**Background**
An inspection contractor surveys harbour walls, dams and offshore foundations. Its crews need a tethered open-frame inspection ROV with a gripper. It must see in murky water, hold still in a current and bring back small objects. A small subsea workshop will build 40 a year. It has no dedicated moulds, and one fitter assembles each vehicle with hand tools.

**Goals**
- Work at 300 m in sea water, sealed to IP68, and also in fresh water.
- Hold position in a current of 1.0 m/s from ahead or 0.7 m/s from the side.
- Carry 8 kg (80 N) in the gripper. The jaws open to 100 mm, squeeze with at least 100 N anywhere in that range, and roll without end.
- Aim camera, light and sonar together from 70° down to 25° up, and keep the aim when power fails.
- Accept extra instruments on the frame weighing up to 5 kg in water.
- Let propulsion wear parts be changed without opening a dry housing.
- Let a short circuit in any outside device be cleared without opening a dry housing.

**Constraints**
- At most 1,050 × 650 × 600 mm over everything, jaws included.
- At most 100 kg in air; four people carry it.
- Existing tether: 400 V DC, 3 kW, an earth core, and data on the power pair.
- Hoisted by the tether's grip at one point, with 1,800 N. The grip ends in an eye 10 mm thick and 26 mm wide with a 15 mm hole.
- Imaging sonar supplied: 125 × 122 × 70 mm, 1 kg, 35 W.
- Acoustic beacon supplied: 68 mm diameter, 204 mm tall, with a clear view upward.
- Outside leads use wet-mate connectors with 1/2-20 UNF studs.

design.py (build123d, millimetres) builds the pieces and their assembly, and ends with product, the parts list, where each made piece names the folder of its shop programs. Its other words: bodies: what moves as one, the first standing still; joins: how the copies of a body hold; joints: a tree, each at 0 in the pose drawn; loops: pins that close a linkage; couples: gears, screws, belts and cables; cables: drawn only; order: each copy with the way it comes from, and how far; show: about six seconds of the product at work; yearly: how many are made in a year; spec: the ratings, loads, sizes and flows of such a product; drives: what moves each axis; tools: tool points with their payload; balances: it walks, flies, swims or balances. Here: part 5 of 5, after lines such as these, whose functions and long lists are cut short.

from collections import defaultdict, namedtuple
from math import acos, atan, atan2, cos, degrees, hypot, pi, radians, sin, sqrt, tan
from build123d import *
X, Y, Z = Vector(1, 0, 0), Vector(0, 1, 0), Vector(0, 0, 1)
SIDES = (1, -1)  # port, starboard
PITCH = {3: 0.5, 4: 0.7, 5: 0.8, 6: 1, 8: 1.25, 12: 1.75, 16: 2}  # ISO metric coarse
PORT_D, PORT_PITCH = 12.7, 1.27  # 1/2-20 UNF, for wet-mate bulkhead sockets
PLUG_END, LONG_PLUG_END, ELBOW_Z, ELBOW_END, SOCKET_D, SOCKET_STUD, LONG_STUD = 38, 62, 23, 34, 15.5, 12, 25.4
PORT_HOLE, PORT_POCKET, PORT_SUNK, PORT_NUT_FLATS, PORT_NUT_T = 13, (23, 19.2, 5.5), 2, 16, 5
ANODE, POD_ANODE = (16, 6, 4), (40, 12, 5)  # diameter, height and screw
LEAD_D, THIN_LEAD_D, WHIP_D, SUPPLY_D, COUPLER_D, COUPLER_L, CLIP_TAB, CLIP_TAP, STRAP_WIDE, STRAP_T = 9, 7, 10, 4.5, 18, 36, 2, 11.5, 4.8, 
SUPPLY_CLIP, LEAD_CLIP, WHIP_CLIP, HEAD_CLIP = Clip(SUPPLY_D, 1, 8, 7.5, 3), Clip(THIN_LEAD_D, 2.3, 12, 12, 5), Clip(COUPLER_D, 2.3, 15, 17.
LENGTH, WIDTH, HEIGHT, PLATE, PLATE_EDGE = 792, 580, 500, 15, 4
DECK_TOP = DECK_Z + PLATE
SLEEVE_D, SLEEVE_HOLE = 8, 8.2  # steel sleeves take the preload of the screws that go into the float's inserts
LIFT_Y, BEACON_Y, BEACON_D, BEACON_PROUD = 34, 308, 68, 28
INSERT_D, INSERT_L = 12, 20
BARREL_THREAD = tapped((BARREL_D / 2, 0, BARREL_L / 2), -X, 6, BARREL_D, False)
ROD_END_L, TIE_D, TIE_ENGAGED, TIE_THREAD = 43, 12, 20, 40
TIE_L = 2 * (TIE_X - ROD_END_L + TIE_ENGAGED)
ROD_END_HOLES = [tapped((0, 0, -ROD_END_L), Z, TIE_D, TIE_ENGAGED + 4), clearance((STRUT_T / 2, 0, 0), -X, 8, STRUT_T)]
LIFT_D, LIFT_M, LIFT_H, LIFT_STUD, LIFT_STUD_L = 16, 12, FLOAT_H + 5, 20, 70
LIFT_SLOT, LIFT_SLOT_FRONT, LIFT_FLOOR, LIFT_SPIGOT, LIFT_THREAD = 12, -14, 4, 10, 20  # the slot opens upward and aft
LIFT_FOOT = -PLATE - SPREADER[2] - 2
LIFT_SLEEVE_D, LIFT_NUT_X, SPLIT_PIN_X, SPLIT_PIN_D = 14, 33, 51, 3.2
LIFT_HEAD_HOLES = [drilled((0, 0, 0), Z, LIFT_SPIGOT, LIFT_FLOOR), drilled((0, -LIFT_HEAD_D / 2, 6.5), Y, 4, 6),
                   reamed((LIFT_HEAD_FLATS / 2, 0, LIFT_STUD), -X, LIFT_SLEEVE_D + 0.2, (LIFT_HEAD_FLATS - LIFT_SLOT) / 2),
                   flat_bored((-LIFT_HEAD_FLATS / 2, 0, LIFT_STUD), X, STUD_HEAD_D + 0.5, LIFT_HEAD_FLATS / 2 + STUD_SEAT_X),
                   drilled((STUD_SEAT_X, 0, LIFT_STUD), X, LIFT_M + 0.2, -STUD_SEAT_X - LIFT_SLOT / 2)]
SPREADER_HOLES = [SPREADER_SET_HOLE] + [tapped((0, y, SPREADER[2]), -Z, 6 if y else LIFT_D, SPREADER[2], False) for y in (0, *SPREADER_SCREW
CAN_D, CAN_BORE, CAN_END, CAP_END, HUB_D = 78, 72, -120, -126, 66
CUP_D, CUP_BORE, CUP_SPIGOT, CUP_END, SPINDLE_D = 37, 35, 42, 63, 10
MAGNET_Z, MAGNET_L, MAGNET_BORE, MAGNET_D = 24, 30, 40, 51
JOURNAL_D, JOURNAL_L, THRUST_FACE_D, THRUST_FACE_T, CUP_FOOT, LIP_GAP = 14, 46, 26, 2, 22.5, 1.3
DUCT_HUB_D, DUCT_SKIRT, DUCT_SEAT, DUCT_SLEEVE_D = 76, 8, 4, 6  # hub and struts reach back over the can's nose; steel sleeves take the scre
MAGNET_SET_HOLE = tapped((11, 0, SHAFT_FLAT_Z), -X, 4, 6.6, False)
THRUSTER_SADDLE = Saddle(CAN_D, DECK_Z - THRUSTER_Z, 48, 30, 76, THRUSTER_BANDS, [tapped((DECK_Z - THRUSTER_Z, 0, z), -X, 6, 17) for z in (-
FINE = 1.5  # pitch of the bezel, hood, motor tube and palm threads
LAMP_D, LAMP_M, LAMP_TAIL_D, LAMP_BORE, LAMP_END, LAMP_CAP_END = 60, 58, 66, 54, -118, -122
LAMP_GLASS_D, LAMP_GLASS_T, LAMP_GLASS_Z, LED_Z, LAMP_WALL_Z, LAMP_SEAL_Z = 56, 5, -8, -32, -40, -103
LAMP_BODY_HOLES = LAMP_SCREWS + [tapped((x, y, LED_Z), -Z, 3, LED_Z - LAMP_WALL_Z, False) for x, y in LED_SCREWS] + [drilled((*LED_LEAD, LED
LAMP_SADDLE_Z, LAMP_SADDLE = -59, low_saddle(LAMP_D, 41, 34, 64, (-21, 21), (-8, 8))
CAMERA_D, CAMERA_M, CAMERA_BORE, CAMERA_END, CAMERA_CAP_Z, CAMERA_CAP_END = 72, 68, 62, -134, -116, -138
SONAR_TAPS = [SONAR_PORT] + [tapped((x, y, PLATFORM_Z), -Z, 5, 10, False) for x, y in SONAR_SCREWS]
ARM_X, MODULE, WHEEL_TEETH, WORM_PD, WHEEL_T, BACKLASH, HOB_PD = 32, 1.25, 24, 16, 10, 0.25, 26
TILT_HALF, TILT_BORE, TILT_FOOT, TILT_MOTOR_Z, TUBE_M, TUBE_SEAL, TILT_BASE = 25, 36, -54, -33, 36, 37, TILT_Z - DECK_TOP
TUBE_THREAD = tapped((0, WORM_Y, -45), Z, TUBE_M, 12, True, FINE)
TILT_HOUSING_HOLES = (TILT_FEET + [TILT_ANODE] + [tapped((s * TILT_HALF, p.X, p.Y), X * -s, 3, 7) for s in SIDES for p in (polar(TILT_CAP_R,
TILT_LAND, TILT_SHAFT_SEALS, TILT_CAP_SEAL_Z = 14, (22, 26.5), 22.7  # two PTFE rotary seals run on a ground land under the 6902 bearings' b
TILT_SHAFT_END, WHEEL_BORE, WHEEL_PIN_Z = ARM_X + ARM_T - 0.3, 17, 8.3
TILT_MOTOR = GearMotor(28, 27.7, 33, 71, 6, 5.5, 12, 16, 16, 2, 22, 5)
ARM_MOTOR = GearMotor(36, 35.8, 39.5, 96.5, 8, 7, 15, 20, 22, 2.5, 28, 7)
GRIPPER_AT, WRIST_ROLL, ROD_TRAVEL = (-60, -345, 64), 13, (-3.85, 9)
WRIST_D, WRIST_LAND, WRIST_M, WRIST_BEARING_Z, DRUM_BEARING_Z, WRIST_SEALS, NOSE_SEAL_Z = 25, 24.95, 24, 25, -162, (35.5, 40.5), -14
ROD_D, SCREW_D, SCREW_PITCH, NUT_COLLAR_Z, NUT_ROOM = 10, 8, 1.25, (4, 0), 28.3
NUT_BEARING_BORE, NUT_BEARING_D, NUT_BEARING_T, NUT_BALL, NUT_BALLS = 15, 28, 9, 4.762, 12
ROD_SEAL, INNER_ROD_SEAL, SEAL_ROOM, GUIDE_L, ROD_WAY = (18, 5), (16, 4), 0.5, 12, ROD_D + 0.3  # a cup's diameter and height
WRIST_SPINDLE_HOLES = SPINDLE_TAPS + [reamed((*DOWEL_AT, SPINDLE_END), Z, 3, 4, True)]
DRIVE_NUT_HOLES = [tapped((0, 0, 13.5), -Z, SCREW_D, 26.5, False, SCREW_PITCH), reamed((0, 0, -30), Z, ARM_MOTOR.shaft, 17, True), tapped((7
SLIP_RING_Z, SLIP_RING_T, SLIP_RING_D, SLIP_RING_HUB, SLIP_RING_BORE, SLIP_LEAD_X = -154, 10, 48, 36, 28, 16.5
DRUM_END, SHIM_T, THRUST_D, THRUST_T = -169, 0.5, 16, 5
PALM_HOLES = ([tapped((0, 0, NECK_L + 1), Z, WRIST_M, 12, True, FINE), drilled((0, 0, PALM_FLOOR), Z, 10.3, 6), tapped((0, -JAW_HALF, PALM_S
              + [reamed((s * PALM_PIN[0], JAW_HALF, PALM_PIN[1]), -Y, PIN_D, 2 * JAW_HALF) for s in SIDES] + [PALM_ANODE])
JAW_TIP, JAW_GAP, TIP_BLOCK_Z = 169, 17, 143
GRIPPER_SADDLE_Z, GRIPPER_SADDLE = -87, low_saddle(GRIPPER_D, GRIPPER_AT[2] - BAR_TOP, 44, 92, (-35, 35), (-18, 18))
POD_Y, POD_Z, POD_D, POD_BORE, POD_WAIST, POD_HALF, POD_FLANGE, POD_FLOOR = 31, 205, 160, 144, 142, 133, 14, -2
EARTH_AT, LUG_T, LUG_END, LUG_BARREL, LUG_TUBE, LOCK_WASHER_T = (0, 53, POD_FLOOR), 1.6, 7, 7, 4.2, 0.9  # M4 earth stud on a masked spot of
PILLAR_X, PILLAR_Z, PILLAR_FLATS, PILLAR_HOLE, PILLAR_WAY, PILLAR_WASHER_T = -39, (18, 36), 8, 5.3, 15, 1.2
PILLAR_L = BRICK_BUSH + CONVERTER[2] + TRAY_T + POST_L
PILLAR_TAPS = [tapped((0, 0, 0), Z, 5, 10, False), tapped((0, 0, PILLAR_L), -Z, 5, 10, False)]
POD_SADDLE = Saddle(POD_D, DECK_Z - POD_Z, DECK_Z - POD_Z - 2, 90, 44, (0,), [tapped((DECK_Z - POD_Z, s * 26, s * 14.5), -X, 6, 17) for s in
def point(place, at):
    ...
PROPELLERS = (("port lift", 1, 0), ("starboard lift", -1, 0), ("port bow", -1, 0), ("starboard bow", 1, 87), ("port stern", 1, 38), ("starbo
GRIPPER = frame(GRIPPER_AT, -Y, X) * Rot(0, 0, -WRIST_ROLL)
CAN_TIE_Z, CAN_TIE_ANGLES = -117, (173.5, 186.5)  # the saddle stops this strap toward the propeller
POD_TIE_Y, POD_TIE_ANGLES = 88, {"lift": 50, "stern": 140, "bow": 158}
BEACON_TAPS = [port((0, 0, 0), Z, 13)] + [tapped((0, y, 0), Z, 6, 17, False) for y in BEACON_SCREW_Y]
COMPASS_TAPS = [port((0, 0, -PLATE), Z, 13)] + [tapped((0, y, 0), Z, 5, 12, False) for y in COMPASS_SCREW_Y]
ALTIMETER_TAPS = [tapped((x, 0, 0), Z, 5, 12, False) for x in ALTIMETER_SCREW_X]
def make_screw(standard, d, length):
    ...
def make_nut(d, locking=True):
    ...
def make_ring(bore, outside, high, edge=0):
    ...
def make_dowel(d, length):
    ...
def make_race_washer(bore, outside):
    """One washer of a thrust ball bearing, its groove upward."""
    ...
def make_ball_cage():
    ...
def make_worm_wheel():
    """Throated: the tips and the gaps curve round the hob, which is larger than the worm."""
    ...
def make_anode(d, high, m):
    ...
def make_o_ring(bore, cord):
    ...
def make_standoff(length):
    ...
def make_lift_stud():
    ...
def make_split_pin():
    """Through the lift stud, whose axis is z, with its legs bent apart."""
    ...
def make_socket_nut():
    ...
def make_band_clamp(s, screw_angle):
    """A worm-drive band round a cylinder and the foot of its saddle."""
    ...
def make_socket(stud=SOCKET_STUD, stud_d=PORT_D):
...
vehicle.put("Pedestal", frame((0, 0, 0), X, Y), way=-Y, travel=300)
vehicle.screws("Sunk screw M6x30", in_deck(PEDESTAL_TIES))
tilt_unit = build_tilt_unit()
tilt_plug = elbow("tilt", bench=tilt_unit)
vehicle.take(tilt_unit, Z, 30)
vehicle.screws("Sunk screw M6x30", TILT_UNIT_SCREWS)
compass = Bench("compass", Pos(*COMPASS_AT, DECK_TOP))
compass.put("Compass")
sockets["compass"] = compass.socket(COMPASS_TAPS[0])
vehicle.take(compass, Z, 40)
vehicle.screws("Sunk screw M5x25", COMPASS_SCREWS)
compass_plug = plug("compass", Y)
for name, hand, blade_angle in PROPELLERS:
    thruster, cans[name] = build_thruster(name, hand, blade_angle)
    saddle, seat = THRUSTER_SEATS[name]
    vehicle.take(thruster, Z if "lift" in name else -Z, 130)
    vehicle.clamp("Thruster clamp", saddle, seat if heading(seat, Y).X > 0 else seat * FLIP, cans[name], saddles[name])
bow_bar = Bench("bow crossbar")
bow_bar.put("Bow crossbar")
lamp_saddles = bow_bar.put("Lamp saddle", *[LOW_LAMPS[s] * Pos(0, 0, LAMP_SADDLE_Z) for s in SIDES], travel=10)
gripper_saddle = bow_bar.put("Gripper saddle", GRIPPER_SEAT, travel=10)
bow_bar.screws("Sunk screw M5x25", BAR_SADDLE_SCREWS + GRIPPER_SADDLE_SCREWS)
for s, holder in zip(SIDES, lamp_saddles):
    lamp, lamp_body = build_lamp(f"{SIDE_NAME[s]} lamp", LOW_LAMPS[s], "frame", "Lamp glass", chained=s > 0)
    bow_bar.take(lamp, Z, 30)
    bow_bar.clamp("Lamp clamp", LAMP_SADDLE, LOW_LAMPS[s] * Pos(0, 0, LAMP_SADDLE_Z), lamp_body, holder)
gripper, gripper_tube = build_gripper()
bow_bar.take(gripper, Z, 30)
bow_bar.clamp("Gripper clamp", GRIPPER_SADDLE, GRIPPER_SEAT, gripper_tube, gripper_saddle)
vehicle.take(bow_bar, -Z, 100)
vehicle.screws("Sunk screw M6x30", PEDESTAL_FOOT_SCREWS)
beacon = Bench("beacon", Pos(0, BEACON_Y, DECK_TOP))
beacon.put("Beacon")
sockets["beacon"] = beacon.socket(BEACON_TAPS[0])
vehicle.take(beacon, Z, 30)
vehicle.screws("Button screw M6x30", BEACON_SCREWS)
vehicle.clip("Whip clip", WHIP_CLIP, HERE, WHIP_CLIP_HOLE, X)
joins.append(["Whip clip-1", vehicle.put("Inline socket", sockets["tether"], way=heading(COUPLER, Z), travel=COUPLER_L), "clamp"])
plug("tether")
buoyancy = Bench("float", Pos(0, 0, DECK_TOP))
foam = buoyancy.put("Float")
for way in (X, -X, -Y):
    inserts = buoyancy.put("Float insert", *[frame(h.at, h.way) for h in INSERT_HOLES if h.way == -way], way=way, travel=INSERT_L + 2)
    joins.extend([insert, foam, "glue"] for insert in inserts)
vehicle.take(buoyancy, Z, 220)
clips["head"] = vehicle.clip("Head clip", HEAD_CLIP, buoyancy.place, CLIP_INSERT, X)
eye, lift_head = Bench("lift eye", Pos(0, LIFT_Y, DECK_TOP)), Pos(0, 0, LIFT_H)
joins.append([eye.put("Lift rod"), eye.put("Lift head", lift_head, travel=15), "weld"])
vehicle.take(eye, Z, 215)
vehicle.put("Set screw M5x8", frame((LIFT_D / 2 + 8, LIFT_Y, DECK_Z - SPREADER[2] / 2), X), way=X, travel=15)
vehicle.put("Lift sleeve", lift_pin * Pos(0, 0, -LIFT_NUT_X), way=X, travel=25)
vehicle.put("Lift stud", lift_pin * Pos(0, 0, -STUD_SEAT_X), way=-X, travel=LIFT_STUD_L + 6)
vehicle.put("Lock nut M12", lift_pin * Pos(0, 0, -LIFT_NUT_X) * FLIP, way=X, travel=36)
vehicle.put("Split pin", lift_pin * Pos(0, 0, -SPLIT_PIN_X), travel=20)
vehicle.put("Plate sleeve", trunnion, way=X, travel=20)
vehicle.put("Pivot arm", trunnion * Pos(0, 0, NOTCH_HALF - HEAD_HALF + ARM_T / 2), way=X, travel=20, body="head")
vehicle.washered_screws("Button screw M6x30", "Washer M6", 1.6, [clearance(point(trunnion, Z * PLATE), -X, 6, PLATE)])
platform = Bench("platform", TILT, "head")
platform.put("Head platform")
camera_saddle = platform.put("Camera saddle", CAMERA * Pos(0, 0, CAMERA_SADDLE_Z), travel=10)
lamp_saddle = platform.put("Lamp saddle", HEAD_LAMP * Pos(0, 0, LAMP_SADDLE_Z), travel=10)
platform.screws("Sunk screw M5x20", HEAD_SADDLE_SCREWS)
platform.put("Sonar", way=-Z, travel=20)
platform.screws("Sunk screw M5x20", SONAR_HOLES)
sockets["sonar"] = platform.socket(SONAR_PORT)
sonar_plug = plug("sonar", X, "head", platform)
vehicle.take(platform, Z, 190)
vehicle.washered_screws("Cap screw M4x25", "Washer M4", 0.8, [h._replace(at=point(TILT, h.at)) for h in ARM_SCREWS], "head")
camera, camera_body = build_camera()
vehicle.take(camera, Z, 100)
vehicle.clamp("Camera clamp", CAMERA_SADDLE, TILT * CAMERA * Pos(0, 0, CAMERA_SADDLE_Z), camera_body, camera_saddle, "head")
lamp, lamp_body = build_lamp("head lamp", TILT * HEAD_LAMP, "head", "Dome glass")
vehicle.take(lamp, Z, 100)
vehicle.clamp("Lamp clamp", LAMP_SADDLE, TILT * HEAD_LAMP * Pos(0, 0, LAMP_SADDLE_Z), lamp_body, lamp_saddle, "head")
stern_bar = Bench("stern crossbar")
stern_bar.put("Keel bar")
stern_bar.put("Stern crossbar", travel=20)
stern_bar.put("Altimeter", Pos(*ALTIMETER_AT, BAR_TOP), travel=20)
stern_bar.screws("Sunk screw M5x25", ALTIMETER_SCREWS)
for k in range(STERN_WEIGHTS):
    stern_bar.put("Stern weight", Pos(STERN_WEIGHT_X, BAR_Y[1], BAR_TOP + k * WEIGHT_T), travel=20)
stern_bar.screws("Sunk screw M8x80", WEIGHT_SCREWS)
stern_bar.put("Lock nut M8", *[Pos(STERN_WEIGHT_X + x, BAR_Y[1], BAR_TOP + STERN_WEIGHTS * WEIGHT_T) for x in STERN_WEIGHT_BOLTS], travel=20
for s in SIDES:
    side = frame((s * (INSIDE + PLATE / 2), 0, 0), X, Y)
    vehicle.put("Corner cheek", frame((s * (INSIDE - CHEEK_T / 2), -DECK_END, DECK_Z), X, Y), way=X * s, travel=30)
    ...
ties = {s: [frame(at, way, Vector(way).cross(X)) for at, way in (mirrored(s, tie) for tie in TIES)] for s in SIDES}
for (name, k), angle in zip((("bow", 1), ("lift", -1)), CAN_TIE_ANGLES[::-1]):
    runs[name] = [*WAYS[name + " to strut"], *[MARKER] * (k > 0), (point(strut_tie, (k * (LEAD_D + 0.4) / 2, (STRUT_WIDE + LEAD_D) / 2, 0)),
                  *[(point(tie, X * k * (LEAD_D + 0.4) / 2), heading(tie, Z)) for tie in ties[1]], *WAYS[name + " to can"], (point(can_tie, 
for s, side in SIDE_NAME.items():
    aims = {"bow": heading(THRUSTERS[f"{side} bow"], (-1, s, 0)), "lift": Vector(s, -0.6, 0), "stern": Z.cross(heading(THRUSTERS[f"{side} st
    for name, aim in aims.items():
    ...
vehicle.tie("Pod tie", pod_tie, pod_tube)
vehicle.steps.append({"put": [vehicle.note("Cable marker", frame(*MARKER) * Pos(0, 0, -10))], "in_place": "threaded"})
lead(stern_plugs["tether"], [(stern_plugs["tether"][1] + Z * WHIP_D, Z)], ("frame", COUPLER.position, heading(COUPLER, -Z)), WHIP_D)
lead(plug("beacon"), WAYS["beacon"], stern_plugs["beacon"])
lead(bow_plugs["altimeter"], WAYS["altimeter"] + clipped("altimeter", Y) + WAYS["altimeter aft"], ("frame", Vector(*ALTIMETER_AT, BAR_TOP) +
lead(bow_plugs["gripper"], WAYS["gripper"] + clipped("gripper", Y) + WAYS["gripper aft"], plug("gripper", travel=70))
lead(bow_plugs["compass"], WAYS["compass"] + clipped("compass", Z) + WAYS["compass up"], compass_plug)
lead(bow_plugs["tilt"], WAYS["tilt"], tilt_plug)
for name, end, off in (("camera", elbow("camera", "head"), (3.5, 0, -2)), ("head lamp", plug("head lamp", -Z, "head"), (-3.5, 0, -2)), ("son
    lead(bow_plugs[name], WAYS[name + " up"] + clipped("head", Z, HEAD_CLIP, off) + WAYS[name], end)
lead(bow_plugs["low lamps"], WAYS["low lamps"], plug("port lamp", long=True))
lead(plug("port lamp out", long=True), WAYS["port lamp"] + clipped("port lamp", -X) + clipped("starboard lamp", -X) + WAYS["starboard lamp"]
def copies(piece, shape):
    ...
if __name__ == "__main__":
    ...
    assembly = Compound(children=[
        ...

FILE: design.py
        *copies("Can tie", make_round_tie(CAN_D, CAN_TIE_ANGLES)),  # Can tie
        *copies("Cap screw M3x12", make_screw("ISO4762", 3, 12)),  # Cap screw M3x12
        *copies("Cap screw M3x25", make_screw("ISO4762", 3, 25)),  # Cap screw M3x25
        *copies("Cap screw M3x40", make_screw("ISO4762", 3, 40)),  # Cap screw M3x40
        *copies("Cap screw M4x14", make_screw("ISO4762", 4, 14)),  # Cap screw M4x14
        *copies("Cap screw M4x25", make_screw("ISO4762", 4, 25)),  # Cap screw M4x25
        *copies("Cap screw M4x60", make_screw("ISO4762", 4, 60)),  # Cap screw M4x60
        *copies("Cap screw M4x8", make_screw("ISO4762", 4, 8)),  # Cap screw M4x8
        *copies("Cap screw M5x16", make_screw("ISO4762", 5, 16)),  # Cap screw M5x16
        *copies("Cap screw M6x30", make_screw("ISO4762", 6, 30)),  # Cap screw M6x30
        *copies("Cap screw M8x55", make_screw("ISO4762", 8, 55)),  # Cap screw M8x55
        *copies("Ceramic sleeve", make_ring(SPINDLE_D, JOURNAL_D, JOURNAL_L, 0.3)),  # Ceramic sleeve
        *copies("Ceramic washer", make_ring(SPINDLE_D, THRUST_FACE_D, THRUST_FACE_T, 0.2)),  # Ceramic washer
        *copies("Compass", make_compass()),  # Compass
        *copies("Dome glass", make_dome_glass()),  # Dome glass
        *copies("Dowel 2x8", make_dowel(2, 8)),  # Dowel 2x8
        *copies("Dowel 3x24", make_dowel(3, 24)),  # Dowel 3x24
        *copies("Dowel 3x8", make_dowel(3, 8)),  # Dowel 3x8
        *copies("Dowel 4x24", make_dowel(4, 24)),  # Dowel 4x24
        *copies("Duct sleeve", make_ring(4.3, DUCT_SLEEVE_D, DUCT_SEAT)),  # Duct sleeve
        *copies("Earth lock washer", make_lock_washer(4.1, 7.6, LOCK_WASHER_T)),  # Earth lock washer
        *copies("Earth lug", make_earth_lug()),  # Earth lug
        *copies("Elbow plug", make_elbow_plug()),  # Elbow plug
        *copies("Float insert", make_ring(6, INSERT_D, INSERT_L)),  # Float insert
        *copies("Grip gearbox", make_gearbox(ARM_MOTOR)),  # Grip gearbox
        *copies("Grip gearbox shaft", make_gearbox_shaft(ARM_MOTOR)),  # Grip gearbox shaft
        *copies("Grip motor", make_dc_motor(ARM_MOTOR)),  # Grip motor
        *copies("Gripper clamp", make_band_clamp(GRIPPER_SADDLE, 180)),  # Gripper clamp
        *copies("Head clip", make_cable_clip(HEAD_CLIP)),  # Head clip
        *copies("Inline socket", make_socket(COUPLER_L, COUPLER_D)),  # Inline socket
        *copies("Inner magnet rotor", make_inner_magnet()),  # Inner magnet rotor
        *copies("Inner rod seal", make_rod_seal(*INNER_ROD_SEAL)),  # Inner rod seal
        *copies("Input fuse", make_input_fuse()),  # Input fuse
        *copies("Lamp clamp", make_band_clamp(LAMP_SADDLE, 180)),  # Lamp clamp
        *copies("Lamp driver", make_lamp_driver()),  # Lamp driver
        *copies("Lamp glass", make_flat_glass(LAMP_GLASS_D, LAMP_GLASS_T)),  # Lamp glass
        *copies("Lead clip", make_cable_clip(LEAD_CLIP)),  # Lead clip
        *copies("Lift sleeve", make_ring(LIFT_M + 0.2, LIFT_SLEEVE_D, LIFT_NUT_X + LIFT_SLOT / 2)),  # Lift sleeve
        *copies("Lift stud", make_lift_stud()),  # Lift stud
        *copies("Lock nut M12", make_nut(12)),  # Lock nut M12
        *copies("Lock nut M4", make_nut(4)),  # Lock nut M4
        *copies("Lock nut M8", make_nut(8)),  # Lock nut M8
        *copies("Locking plug", make_locking_plug()),  # Locking plug
        *copies("Long bulkhead socket", make_socket(LONG_STUD)),  # Long bulkhead socket
        *copies("Long locking plug", make_locking_plug(LONG_PLUG_END)),  # Long locking plug
        *copies("Motor rotor", make_motor_rotor()),  # Motor rotor
        *copies("Motor stator", make_stator()),  # Motor stator
        *copies("Motor windings", make_windings()),  # Motor windings
        *copies("Nut M12", make_nut(12, locking=False)),  # Nut M12
        *copies("Nut bearing balls", make_ball_cage()),  # Nut bearing balls
        *copies("Nut bearing housing washer", make_race_washer(NUT_BEARING_BORE + 1, NUT_BEARING_D)),  # Nut bearing housing washer
        *copies("Nut bearing shaft washer", make_race_washer(NUT_BEARING_BORE, NUT_BEARING_D - 0.2)),  # Nut bearing shaft washer
        *copies("O-ring 138x3.53", make_o_ring(138, 3.53)),  # O-ring 138x3.53
        *copies("O-ring 27x2", make_o_ring(27, 2)),  # O-ring 27x2
        *copies("O-ring 33x2", make_o_ring(33, 2)),  # O-ring 33x2
        *copies("O-ring 34x2", make_o_ring(34, 2)),  # O-ring 34x2
        *copies("O-ring 39x2", make_o_ring(39, 2)),  # O-ring 39x2
        *copies("O-ring 43x1.5", make_o_ring(43, 1.5)),  # O-ring 43x1.5
        *copies("O-ring 50x2", make_o_ring(50, 2)),  # O-ring 50x2
        *copies("O-ring 50x2.5", make_o_ring(50, 2.5)),  # O-ring 50x2.5
        *copies("O-ring 52x2.5", make_o_ring(52, 2.5)),  # O-ring 52x2.5
        *copies("O-ring 58x2.5", make_o_ring(58, 2.5)),  # O-ring 58x2.5
        *copies("O-ring 60x2", make_o_ring(60, 2)),  # O-ring 60x2
        *copies("O-ring 68x2.5", make_o_ring(68, 2.5)),  # O-ring 68x2.5
        *copies("Outer magnet ring", make_ring(MAGNET_BORE, MAGNET_D, MAGNET_L, 0.4)),  # Outer magnet ring
        *copies("Payload converter", make_converter()),  # Payload converter
        *copies("Pillar lock washer", make_lock_washer(5.1, 9.2, PILLAR_WASHER_T)),  # Pillar lock washer
        *copies("Plate sleeve", make_ring(6.3, SLEEVE_D, PLATE)),  # Plate sleeve
        *copies("Pod anode", make_anode(*POD_ANODE)),  # Pod anode
        *copies("Pod clamp", make_band_clamp(POD_SADDLE, 180)),  # Pod clamp
        *copies("Pod tie", make_round_tie(POD_D, sorted(s * angle % 360 for s in SIDES for angle in POD_TIE_ANGLES.values()))),  # Pod tie
        *copies("Rod seal", make_rod_seal(*ROD_SEAL)),  # Rod seal
        *copies("Set screw M4x5", make_screw("ISO4026", 4, 5)),  # Set screw M4x5
        *copies("Set screw M4x6", make_screw("ISO4026", 4, 6)),  # Set screw M4x6
        *copies("Set screw M5x8", make_screw("ISO4026", 5, 8)),  # Set screw M5x8
        *copies("Shim", make_ring(ARM_MOTOR.shaft, 14, SHIM_T)),  # Shim
        *copies("Slip ring rotor", make_ring(SLIP_RING_BORE, SLIP_RING_HUB, SLIP_RING_T, 0.3)),  # Slip ring rotor
        *copies("Slip ring stator", make_ring(SLIP_RING_HUB + 0.1, SLIP_RING_D, SLIP_RING_T - 1, 0.3)),  # Slip ring stator
        *copies("Socket nut", make_socket_nut()),  # Socket nut
        *copies("Sonar", make_sonar()),  # Sonar
        *copies("Split pin", make_split_pin()),  # Split pin
        *copies("Standoff M3x25", make_standoff(25)),  # Standoff M3x25
        *copies("Standoff M3x40", make_standoff(40)),  # Standoff M3x40
        *copies("Standoff M3x8", make_standoff(8)),  # Standoff M3x8
        *copies("Strut tie", make_strut_tie()),  # Strut tie
        *copies("Sunk screw M3x10", make_screw("ISO10642", 3, 10)),  # Sunk screw M3x10
        *copies("Sunk screw M3x12", make_screw("ISO10642", 3, 12)),  # Sunk screw M3x12
        *copies("Sunk screw M3x8", make_screw("ISO10642", 3, 8)),  # Sunk screw M3x8
        *copies("Sunk screw M4x12", make_screw("ISO10642", 4, 12)),  # Sunk screw M4x12
        *copies("Sunk screw M4x14", make_screw("ISO10642", 4, 14)),  # Sunk screw M4x14
        *copies("Sunk screw M4x16", make_screw("ISO10642", 4, 16)),  # Sunk screw M4x16
        *copies("Sunk screw M4x20", make_screw("ISO10642", 4, 20)),  # Sunk screw M4x20
        *copies("Sunk screw M4x30", make_screw("ISO10642", 4, 30)),  # Sunk screw M4x30
        *copies("Sunk screw M5x14", make_screw("ISO10642", 5, 14)),  # Sunk screw M5x14
        *copies("Sunk screw M5x20", make_screw("ISO10642", 5, 20)),  # Sunk screw M5x20
        *copies("Sunk screw M5x25", make_screw("ISO10642", 5, 25)),  # Sunk screw M5x25
        *copies("Sunk screw M6x30", make_screw("ISO10642", 6, 30)),  # Sunk screw M6x30
        *copies("Sunk screw M8x100", make_screw("ISO10642", 8, 100)),  # Sunk screw M8x100
        *copies("Sunk screw M8x80", make_screw("ISO10642", 8, 80)),  # Sunk screw M8x80
        *copies("Tether modem", make_modem()),  # Tether modem
        *copies("Thermal pad", make_thermal_pad()),  # Thermal pad
        *copies("Thrust bearing runner", make_ring(ARM_MOTOR.shaft, THRUST_D, 1.5, 0.3)),  # Thrust bearing runner
        *copies("Thrust bearing seat", make_ring(ARM_MOTOR.shaft + 0.2, THRUST_D, THRUST_T - 1.5, 0.3)),  # Thrust bearing seat
        *copies("Thruster clamp", make_band_clamp(THRUSTER_SADDLE, 62)),  # Thruster clamp
        *copies("Tilt gearbox", make_gearbox(TILT_MOTOR)),  # Tilt gearbox
        *copies("Tilt gearbox shaft", make_gearbox_shaft(TILT_MOTOR)),  # Tilt gearbox shaft
        *copies("Tilt motor", make_dc_motor(TILT_MOTOR)),  # Tilt motor
        *copies("Tilt seal", make_rotary_seal(TILT_LAND)),  # Tilt seal
        *copies("Toothed washer", make_toothed_washer()),  # Toothed washer
        *copies("Washer M3", make_ring(3.2, 7, 0.5)),  # Washer M3
        *copies("Washer M4", make_ring(4.3, 9, 0.8)),  # Washer M4
        *copies("Washer M6", make_ring(6.4, 12, 1.6)),  # Washer M6
        *copies("Whip clip", make_cable_clip(WHIP_CLIP)),  # Whip clip
        *copies("Wide washer M5", make_ring(5.3, 15, 1.2)),  # Wide washer M5
        *copies("Worm wheel", make_worm_wheel()),  # Worm wheel
        *copies("Wrist gearbox", make_gearbox(ARM_MOTOR)),  # Wrist gearbox
        *copies("Wrist gearbox shaft", make_gearbox_shaft(ARM_MOTOR)),  # Wrist gearbox shaft
        *copies("Wrist motor", make_dc_motor(ARM_MOTOR)),  # Wrist motor
        *copies("Wrist seal", make_rotary_seal(WRIST_LAND)),  # Wrist seal
    ])


# ================================================================ the product
def made(material, finish, *names):
    return {name: {"folder": name.lower().replace(" ", "_"), "material": material, "finish": finish} for name in names}


def thread(male, d, pitch, start, end):
    return {"male": male, "d": d, "pitch": pitch, "from": (0, 0, start), "to": (0, 0, end)}


def threads_of(holes):
    return [{"male": False, "d": h.d, "pitch": h.pitch, "from": h.at, "to": h.at + h.way * h.deep} for h in holes if h.kind == "tap"]


def bought(name, material, finish, grams, threads=None):
    return {"bought": name, "material": material, "finish": finish, "grams": grams, **({"threads": threads} if threads else {})}


STAINLESS, BRIGHT, BLACK, ANODISED, WHITE = "stainless steel 316", "stainless steel", "black plastic", "#17171c anodised", "#e4e4e6 plastic"
pieces = {
    **made("PP", WHITE, "Port plate", "Starboard plate", "Deck", "Bow crossbar", "Stern crossbar"),
    **made("foam", "#f2dc0a paint", "Float"),  # closed-cell PVC subsea foam of 250 kg/m3 (12 kg), which crushes at 500 m, under a sprayed skin; plain foam weighs 5 kg less
    **made("rubber EPDM", "black rubber", "Bumper"),
    **made("HDPE", "#d6c8bc plastic", "Bumper core"),
    **made("HDPE", BLACK, "Pedestal", "Pod yoke", "Corner bracket", "Corner cheek"),
    **made("acetal (POM)", BLACK, "Strut fork", "Strut", "Thruster saddle", "Lift saddle", "Lamp saddle", "Camera saddle", "Gripper saddle", "Pod saddle",
           "Whip post", "Head platform", "Pivot arm", "Duct", "Hub bush", "Thrust ring"),
    **made("PET", "#c9cdcb plastic", "Hub cone"),
    **made("PETG", BLACK, "Duct spider", "Right propeller", "Left propeller"),
    **made("aluminium 6061-T6", ANODISED, "Tie rod", "Rod end", "Motor can", "Can cap", "Lamp body", "Lamp bezel", "Lamp cap", "Camera body", "Camera hood", "Camera cap",
           "Tilt housing", "Tilt cap", "Tilt cover", "Motor tube", "Tube cap", "Tilt arm", "Gripper tube", "Gripper nose", "Gripper cap", "Palm", "Crosshead", "Jaw plate", "Jaw tip", "Jaw link",
           "Pod tube", "Pod bow cap", "Pod stern cap"),
    **made("aluminium 6061-T6", "aluminium", "Bearing plate", "Motor adapter", "Thrust spacer", "Motor flange", "Motor drum", "Wrist carrier", "Heat block", "Board tray"),
    **made("aluminium 6061-T6", "polished aluminium", "Reflector"),
    **made(STAINLESS, BRIGHT, "Lift rod", "Lift head", "Lift spreader", "Tip cap", "Tilt shaft", "Wrist spindle", "Push rod", "Pivot pin", "Pivot sleeve", "Keel bar", "Stern weight", "Trim weight"),
    **made("titanium grade 2", "titanium", "Barrier cup"),
    **made("steel C45", "blackened steel", "Motor shaft"),
    **made("steel C45", "polished steel", "Worm"),
    **made("phosphor bronze", "bronze", "Drive nut", "Rod guide"),
    **made("FR4", "green plastic", "Driver board", "Converter board", "Power board", "Control board"),
    **made("FR4", "white plastic", "LED board"),
}

for piece, planned in {
    "Lift rod": [thread(True, LIFT_D, PITCH[LIFT_D], LIFT_FOOT, LIFT_FOOT + LIFT_THREAD)], "Lift head": threads_of(LIFT_HEAD_HOLES), "Lift spreader": threads_of(SPREADER_HOLES),
    "Tie rod": [thread(True, TIE_D, PITCH[TIE_D], s * TIE_L / 2, s * (TIE_L / 2 - TIE_THREAD)) for s in SIDES], "Rod end": threads_of(ROD_END_HOLES),
    "Lamp body": [thread(True, LAMP_M, FINE, -9.5, -19), *threads_of(LAMP_BODY_HOLES)], "Lamp bezel": [thread(False, LAMP_M, FINE, -10, -21)],
    "Camera body": [thread(True, CAMERA_M, FINE, -18.5, -26.5)], "Camera hood": [thread(False, CAMERA_M, FINE, -18, -29)],
    "Motor tube": [thread(True, TUBE_M, FINE, TILT_MOTOR_Z, -42.5)], "Tilt housing": threads_of([TUBE_THREAD, *TILT_HOUSING_HOLES]),
    "Wrist spindle": [thread(True, WRIST_M, FINE, 50, 56.5), *threads_of(WRIST_SPINDLE_HOLES)], "Palm": threads_of(PALM_HOLES),
    "Push rod": [thread(True, SCREW_D, SCREW_PITCH, -7, 16)], "Drive nut": threads_of(DRIVE_NUT_HOLES),
}.items():
    pieces[piece]["threads"] = planned

FRAMELESS = "frameless torque motor 70 x 18, bore 40, 1.25 N m, Hall sensors"
COUPLING = "coaxial magnetic coupling 34 / 51 x 30, 3 mm gap, 2.8 N m"
THRUST_BEARING = "thrust ball bearing F8-16M, 8 x 16 x 5"
NUT_BEARING = "thrust ball bearing 51102, 15 x 28 x 9"
ANGLE_SENSOR = "hollow-shaft potentiometer 17 x 36 x 4, 10 kohm, conductive plastic"
SLIP_RING = "through-bore slip ring 28 x 48 x 10, 2 ways, 24 V 5 A"
STUD = [thread(True, PORT_D, PORT_PITCH, 0, -SOCKET_STUD)]
SHELL, SLEEVE = [thread(True, SOCKET_D, FINE, 7, 19)], [thread(False, SOCKET_D, FINE, 7, 19.5)]
pieces |= {
    "Motor stator": bought(FRAMELESS, "laminated silicon steel", "steel", 161), "Motor windings": bought(FRAMELESS, "copper, potted", "copper", 113),
    "Motor rotor": bought(FRAMELESS, "steel ring with neodymium magnets", "nickel", 112),
    "Inner magnet rotor": bought(COUPLING, "steel with neodymium magnets", "nickel", 215, threads_of([MAGNET_SET_HOLE])),
    "Outer magnet ring": bought(COUPLING, "neodymium magnets in a welded stainless jacket", BRIGHT, 178),
    "Slip ring rotor": bought(SLIP_RING, "brass and PBT", "brass", 15), "Slip ring stator": bought(SLIP_RING, "PBT", BLACK, 18),
    "Bulkhead socket": bought("wet-mate bulkhead socket 1/2-20 UNF with face O-ring, keyed, 600 V 10 A", STAINLESS, BLACK, 32, STUD + SHELL),
    "Long bulkhead socket": bought("wet-mate bulkhead socket 1/2-20 UNF, long stud, with face O-ring, keyed, 600 V 10 A", STAINLESS, BLACK, 40, [thread(True, PORT_D, PORT_PITCH, 0, -LONG_STUD)] + SHELL),
    "Socket nut": bought("panel nut 1/2-20 UNF, 16 across flats, 5 high", STAINLESS, BRIGHT, 4, [thread(False, PORT_D, PORT_PITCH, 0, PORT_NUT_T)]),
    "Inline socket": bought("wet-mate inline socket, moulded on the whip, keyed, 600 V 10 A", "acetal (POM)", BLACK, 26, SHELL),
    "Locking plug": bought("wet-mate inline plug with locking sleeve, keyed, 600 V 10 A", "acetal (POM)", "#c8201c plastic", 18, SLEEVE),
    "Long locking plug": bought("wet-mate inline plug with long locking sleeve, keyed, 600 V 10 A", "acetal (POM)", "#c8201c plastic", 30, SLEEVE),
    "Elbow plug": bought("wet-mate right-angle plug with locking ring, keyed, 600 V 10 A", "acetal (POM)", BLACK, 22, SLEEVE),
    "Blanking plug": bought("vent and blanking plug 1/2-20 UNF with face O-ring", STAINLESS, BRIGHT, 26, STUD),
    "Anode": bought("zinc disc anode 16 x 6, MIL-A-18001", "zinc", "zinc", 7), "Pod anode": bought("zinc disc anode 40 x 12, MIL-A-18001", "zinc", "zinc", 102),
    "Worm wheel": bought(f"throated worm wheel, module {MODULE}, {WHEEL_TEETH} teeth, right hand, bore {WHEEL_BORE} H7, with pin hole", "phosphor bronze", "bronze", 55),
    "Angle sensor hub": bought(ANGLE_SENSOR, "PBT", "white plastic", 1), "Angle sensor case": bought(ANGLE_SENSOR, "PBT", BLACK, 4),
    "Nut bearing housing washer": bought(NUT_BEARING, "bearing steel 100Cr6", "steel", 8.9), "Nut bearing balls": bought(NUT_BEARING, "bearing steel 100Cr6", "steel", 6),
    "Nut bearing shaft washer": bought(NUT_BEARING, "bearing steel 100Cr6", "steel", 9),
    "Duct sleeve": bought("spacer sleeve 4.3 x 6 x 4", STAINLESS, BRIGHT, 0.4), "Toothed washer": bought("toothed lock washer M4, DIN 6797 A, 4.3 x 8", STAINLESS, BRIGHT, 0.1),
    "Barrel nut": bought("slotted barrel nut M6, 10 x 16", STAINLESS, BRIGHT, 8, threads_of([BARREL_THREAD])),
    "Float insert": bought("bonded threaded insert M6, 12 x 20", STAINLESS, BRIGHT, 13, [thread(False, 6, PITCH[6], 0, INSERT_L)]),
    "Plate sleeve": bought("spacer sleeve 6.3 x 8 x 15", STAINLESS, BRIGHT, 2.3), "Bumper sleeve": bought("spacer sleeve 6.3 x 8 x 18", STAINLESS, BRIGHT, 2.7),
    "Thrust bearing seat": bought(THRUST_BEARING, "bearing steel 100Cr6", "steel", 2.5), "Thrust bearing runner": bought(THRUST_BEARING, "bearing steel 100Cr6", "steel", 1.4),
    "Shim": bought("shim washer DIN 988 8 x 14 x 0.5", "spring steel", "steel", 0.4),
    "Input fuse": bought("covered fuse holder with a 10 x 38 fuse, 10 A, 1000 V DC, and a through terminal for the return", "PBT", BLACK, 22),
    "Bus pillar": bought(f"female-female hexagon standoff M5 x {PILLAR_L}, 8 across flats, tinned brass", "brass", "tin", 18, threads_of(PILLAR_TAPS)),
    "Pillar lock washer": bought("spring lock washer M5, DIN 127 B, 5.1 x 9.2 x 1.2", "zinc steel", "zinc steel", 0.4),
    "Cable clip": bought("nylon P-clip for 4.5 cable, M3", "PA6", "white plastic", 0.3),
    "Earth lug": bought("bare ring terminal 2.5 mm2, M4, bent 90 degrees", "copper, tinned", "tin", 1.2),
    "Earth lock washer": bought("spring lock washer M4, DIN 127 B, 4.1 x 7.6 x 0.9", "zinc steel", "zinc steel", 0.186),
    "Compass": bought("compass with attitude and depth sensor 54 x 80, RS-485, 24 V 1 W, 300 m", "acetal (POM)", BLACK, 260, threads_of(COMPASS_TAPS)),
    "Wide washer M5": bought("large washer ISO 7093 M5, 5.3 x 15 x 1.2", STAINLESS, BRIGHT, 1.5),
    "Rod seal": bought("hydraulic rod seal 10 x 18 x 5, polyurethane u-cup, 400 bar", "polyurethane 93 shore a", "blue", 0.84),
    "Inner rod seal": bought("hydraulic rod seal 10 x 16 x 4, polyurethane u-cup, 400 bar", "polyurethane 93 shore a", "blue", 0.46),
    "Wrist seal": bought("rotary shaft seal 25 x 30 x 2.2, carbon-filled PTFE ring on an NBR O-ring, 200 bar", "PTFE and rubber NBR", "black rubber", 0.7),
    "Tilt seal": bought("rotary shaft seal 14 x 19 x 2.2, carbon-filled PTFE ring on an NBR O-ring, 200 bar", "PTFE and rubber NBR", "black rubber", 0.4),
    "Ceramic sleeve": bought("pump shaft sleeve 10 x 14 x 46, ground alumina", "alumina ceramic", "white ceramic", 13),
    "Ceramic washer": bought("pump thrust washer 10 x 26 x 2, lapped alumina", "alumina ceramic", "white ceramic", 3.5),
    "Dome glass": bought("toughened borosilicate dome port 56 x 15, 300 m", "glass", "clear", 33),
    "Lamp glass": bought("sapphire window 56 x 5", "sapphire glass", "clear", 49),  # the flat ports bear 77 MPa at 30 bar
    "Camera glass": bought("sapphire window 66 x 6", "sapphire glass", "clear", 82),
    "Thermal pad": bought("thermal gap pad, disc 24 x 0.5, 6 W/mK", "silicone", "grey rubber", 0.6),  # squeezed to the recess's depth
    "Lamp driver": bought("potted constant-current LED driver 24 V, 1 A 19 W, dimmable", "PBT", BLACK, 16),
    "Camera module": bought("HD Ethernet board camera 40 mm with zoom lens, 24 V 6 W", "FR4 and aluminium", BLACK, 85),
    "Sonar": bought("multibeam imaging sonar 125 x 122, 18 to 32 V 35 W, 300 m", "aluminium 6061-T6", ANODISED, 980, threads_of(SONAR_TAPS)),
    "Beacon": bought("USBL transponder 68 x 204, 24 V 12 W, 300 m", "acetal (POM)", BLACK, 1000, threads_of(BEACON_TAPS)),
    "Altimeter": bought("echo-sounding altimeter 52 x 42 with cable gland, 24 V 2 W, 300 m", "acetal (POM)", BLACK, 150, threads_of(ALTIMETER_TAPS)),
    "Bus converter": bought("half-brick bus converter 400 V to 48 V, 1500 W", "aluminium and epoxy", BLACK, 140),
    "Payload converter": bought("half-brick DC converter 48 V to 24 V, 300 W", "aluminium and epoxy", BLACK, 115),
    "Tether modem": bought("power-line tether modem with Ethernet switch and serial server, 24 V 5 W", "FR4", "blue plastic", 95),
    "Cable tie": bought("black nylon cable tie, 4.8 wide", "PA6", BLACK, 0.5) | {"flexible": True}, "Cable marker": bought("heat-shrink marker sleeve 12 x 20", "TPE", "yellow plastic", 1),
    "Lift stud": bought(f"low-head cap screw DIN 7984 M{LIFT_M} x {LIFT_STUD_L}, A4-70, with split pin hole to DIN 962", STAINLESS, BRIGHT, 68, [thread(True, LIFT_M, PITCH[LIFT_M], 30 - LIFT_STUD_L, -LIFT_STUD_L)]),
    "Lift sleeve": bought("spacer sleeve 12.2 x 14 x 39", STAINLESS, BRIGHT, 11.5), "Split pin": bought("split pin ISO 1234 3.2 x 22", STAINLESS, BRIGHT, 1.2) | {"set": True},
}
for axis, name, motor, grams in (("Tilt", "planetary gear motor 28 mm, 24 V, 60 rpm, 0.6 N m", TILT_MOTOR, (92, 80, 5)),
                                 ("Wrist", "planetary gear motor 36 mm, 24 V, 60 rpm, 3 N m", ARM_MOTOR, (181.7, 215, 11)),
                                 ("Grip", "planetary gear motor 36 mm, 24 V, 110 rpm, 1.5 N m", ARM_MOTOR, (181.7, 215, 11))):
    pieces |= {axis + " gearbox": bought(name, "steel and zinc", "steel", grams[0], threads_of(motor_holes(motor))),
               axis + " motor": bought(name, "zinc steel", "grey zinc steel", grams[1]), axis + " gearbox shaft": bought(name, "steel C45", "steel", grams[2])}
for piece, size, grams in (("Thruster", "70-90", 27), ("Lamp", "60-80", 24), ("Camera", "80-100", 28), ("Gripper", "70-90", 27), ("Pod", "170-190", 48)):
    pieces[piece + " clamp"] = bought(f"worm-drive band clamp SAE J1508 F, {size} x 12.7, for the {piece.lower()}", STAINLESS, BRIGHT, grams) | {"flexible": True}
for piece, long in (("Strut", 200), ("Can", 360), ("Pod", 650)):
    pieces[piece + " tie"] = bought(f"black nylon cable tie, 4.8 wide, {long} long", "PA6", BLACK, long / 160) | {"flexible": True}
for piece, c, grams in (("Lead", LEAD_CLIP, 4), ("Whip", WHIP_CLIP, 8), ("Head", HEAD_CLIP, 10)):
    pieces[piece + " clip"] = bought(f"rubber-lined P-clip DIN 3016-1 for {c.d} cable, M{c.m}", STAINLESS, "black rubber", grams)
for piece in places:  # standard parts, by their names
    kind, _, size = piece.rpartition(" ")
    standard = {**SCREW_STANDARD, "Lock nut": "ISO10511", "Nut": "ISO4032", "Washer": "ISO7089", "Dowel": "ISO2338"}.get(kind)
    if standard:
        pieces[piece] = {"bought": f"{standard} {size}", "material": STAINLESS, "finish": BRIGHT}
    elif kind == "O-ring":
        pieces[piece] = {"bought": f"ORING {size}", "material": "rubber NBR"}
    elif kind.startswith("Bearing") and size in ("inner", "outer"):
        pieces[piece] = {"bought": kind.upper()}
    elif kind == "Standoff":
        long = int(size[3:])
        pieces[piece] = bought(f"male-female hexagon standoff M3 x {long} + 6, 5.5 across flats, brass", "brass", "brass", round(0.22 * long, 1),
                               [thread(True, 3, PITCH[3], 0, -6), thread(False, 3, PITCH[3], long, long - 6)])


def thrust(turns):
    return {f"{name} propeller": 360 * turns * hand for name, hand, _ in PROPELLERS}


product = {
    "name": "Open-frame inspection ROV with gripper",
    "yearly": 40,
    "pieces": pieces,
    "bodies": bodies,
    "joins": joins,
    "joints": joints,
    "loops": loops,
    "couples": couples,
    "drives": drives,
    "tools": [{"on": "Palm-1", "at": point(GRIPPER, (0, 0, TIP_BLOCK_Z)), "payload_kg": 8}],
    "balances": True,
    "cables": cables,
    "order": vehicle.steps,
    "show": [
        {"move": {**thrust(2), "tilt": 25}, "seconds": 1.5},
        {"light": True, "seconds": 0.3},
        {"move": {**thrust(4), "tilt": -70, "grip": ROD_TRAVEL[1]}, "seconds": 1.8},
        {"move": {**thrust(5), "wrist": 90}, "seconds": 1},
        {"move": {**thrust(5.5), "grip": ROD_TRAVEL[0]}, "seconds": 1.2},
        {"move": {**thrust(3), "wrist": 0, "tilt": 0}, "seconds": 1.5},
    ],
    "spec": {
        "grams": 85000,
        "size": [None, WIDTH, None], "volts": 400, "watts": 3000, "ip": 68,
        "loads": [{"on": "Lift stud-1", "at": (0, LIFT_Y, DECK_TOP + LIFT_H + LIFT_STUD), "newtons": 1800, "way": Z},
                  {"on": "Palm-1", "newtons": 80, "way": -Z}],  # hoisted at 2 g; the payload
    },
}
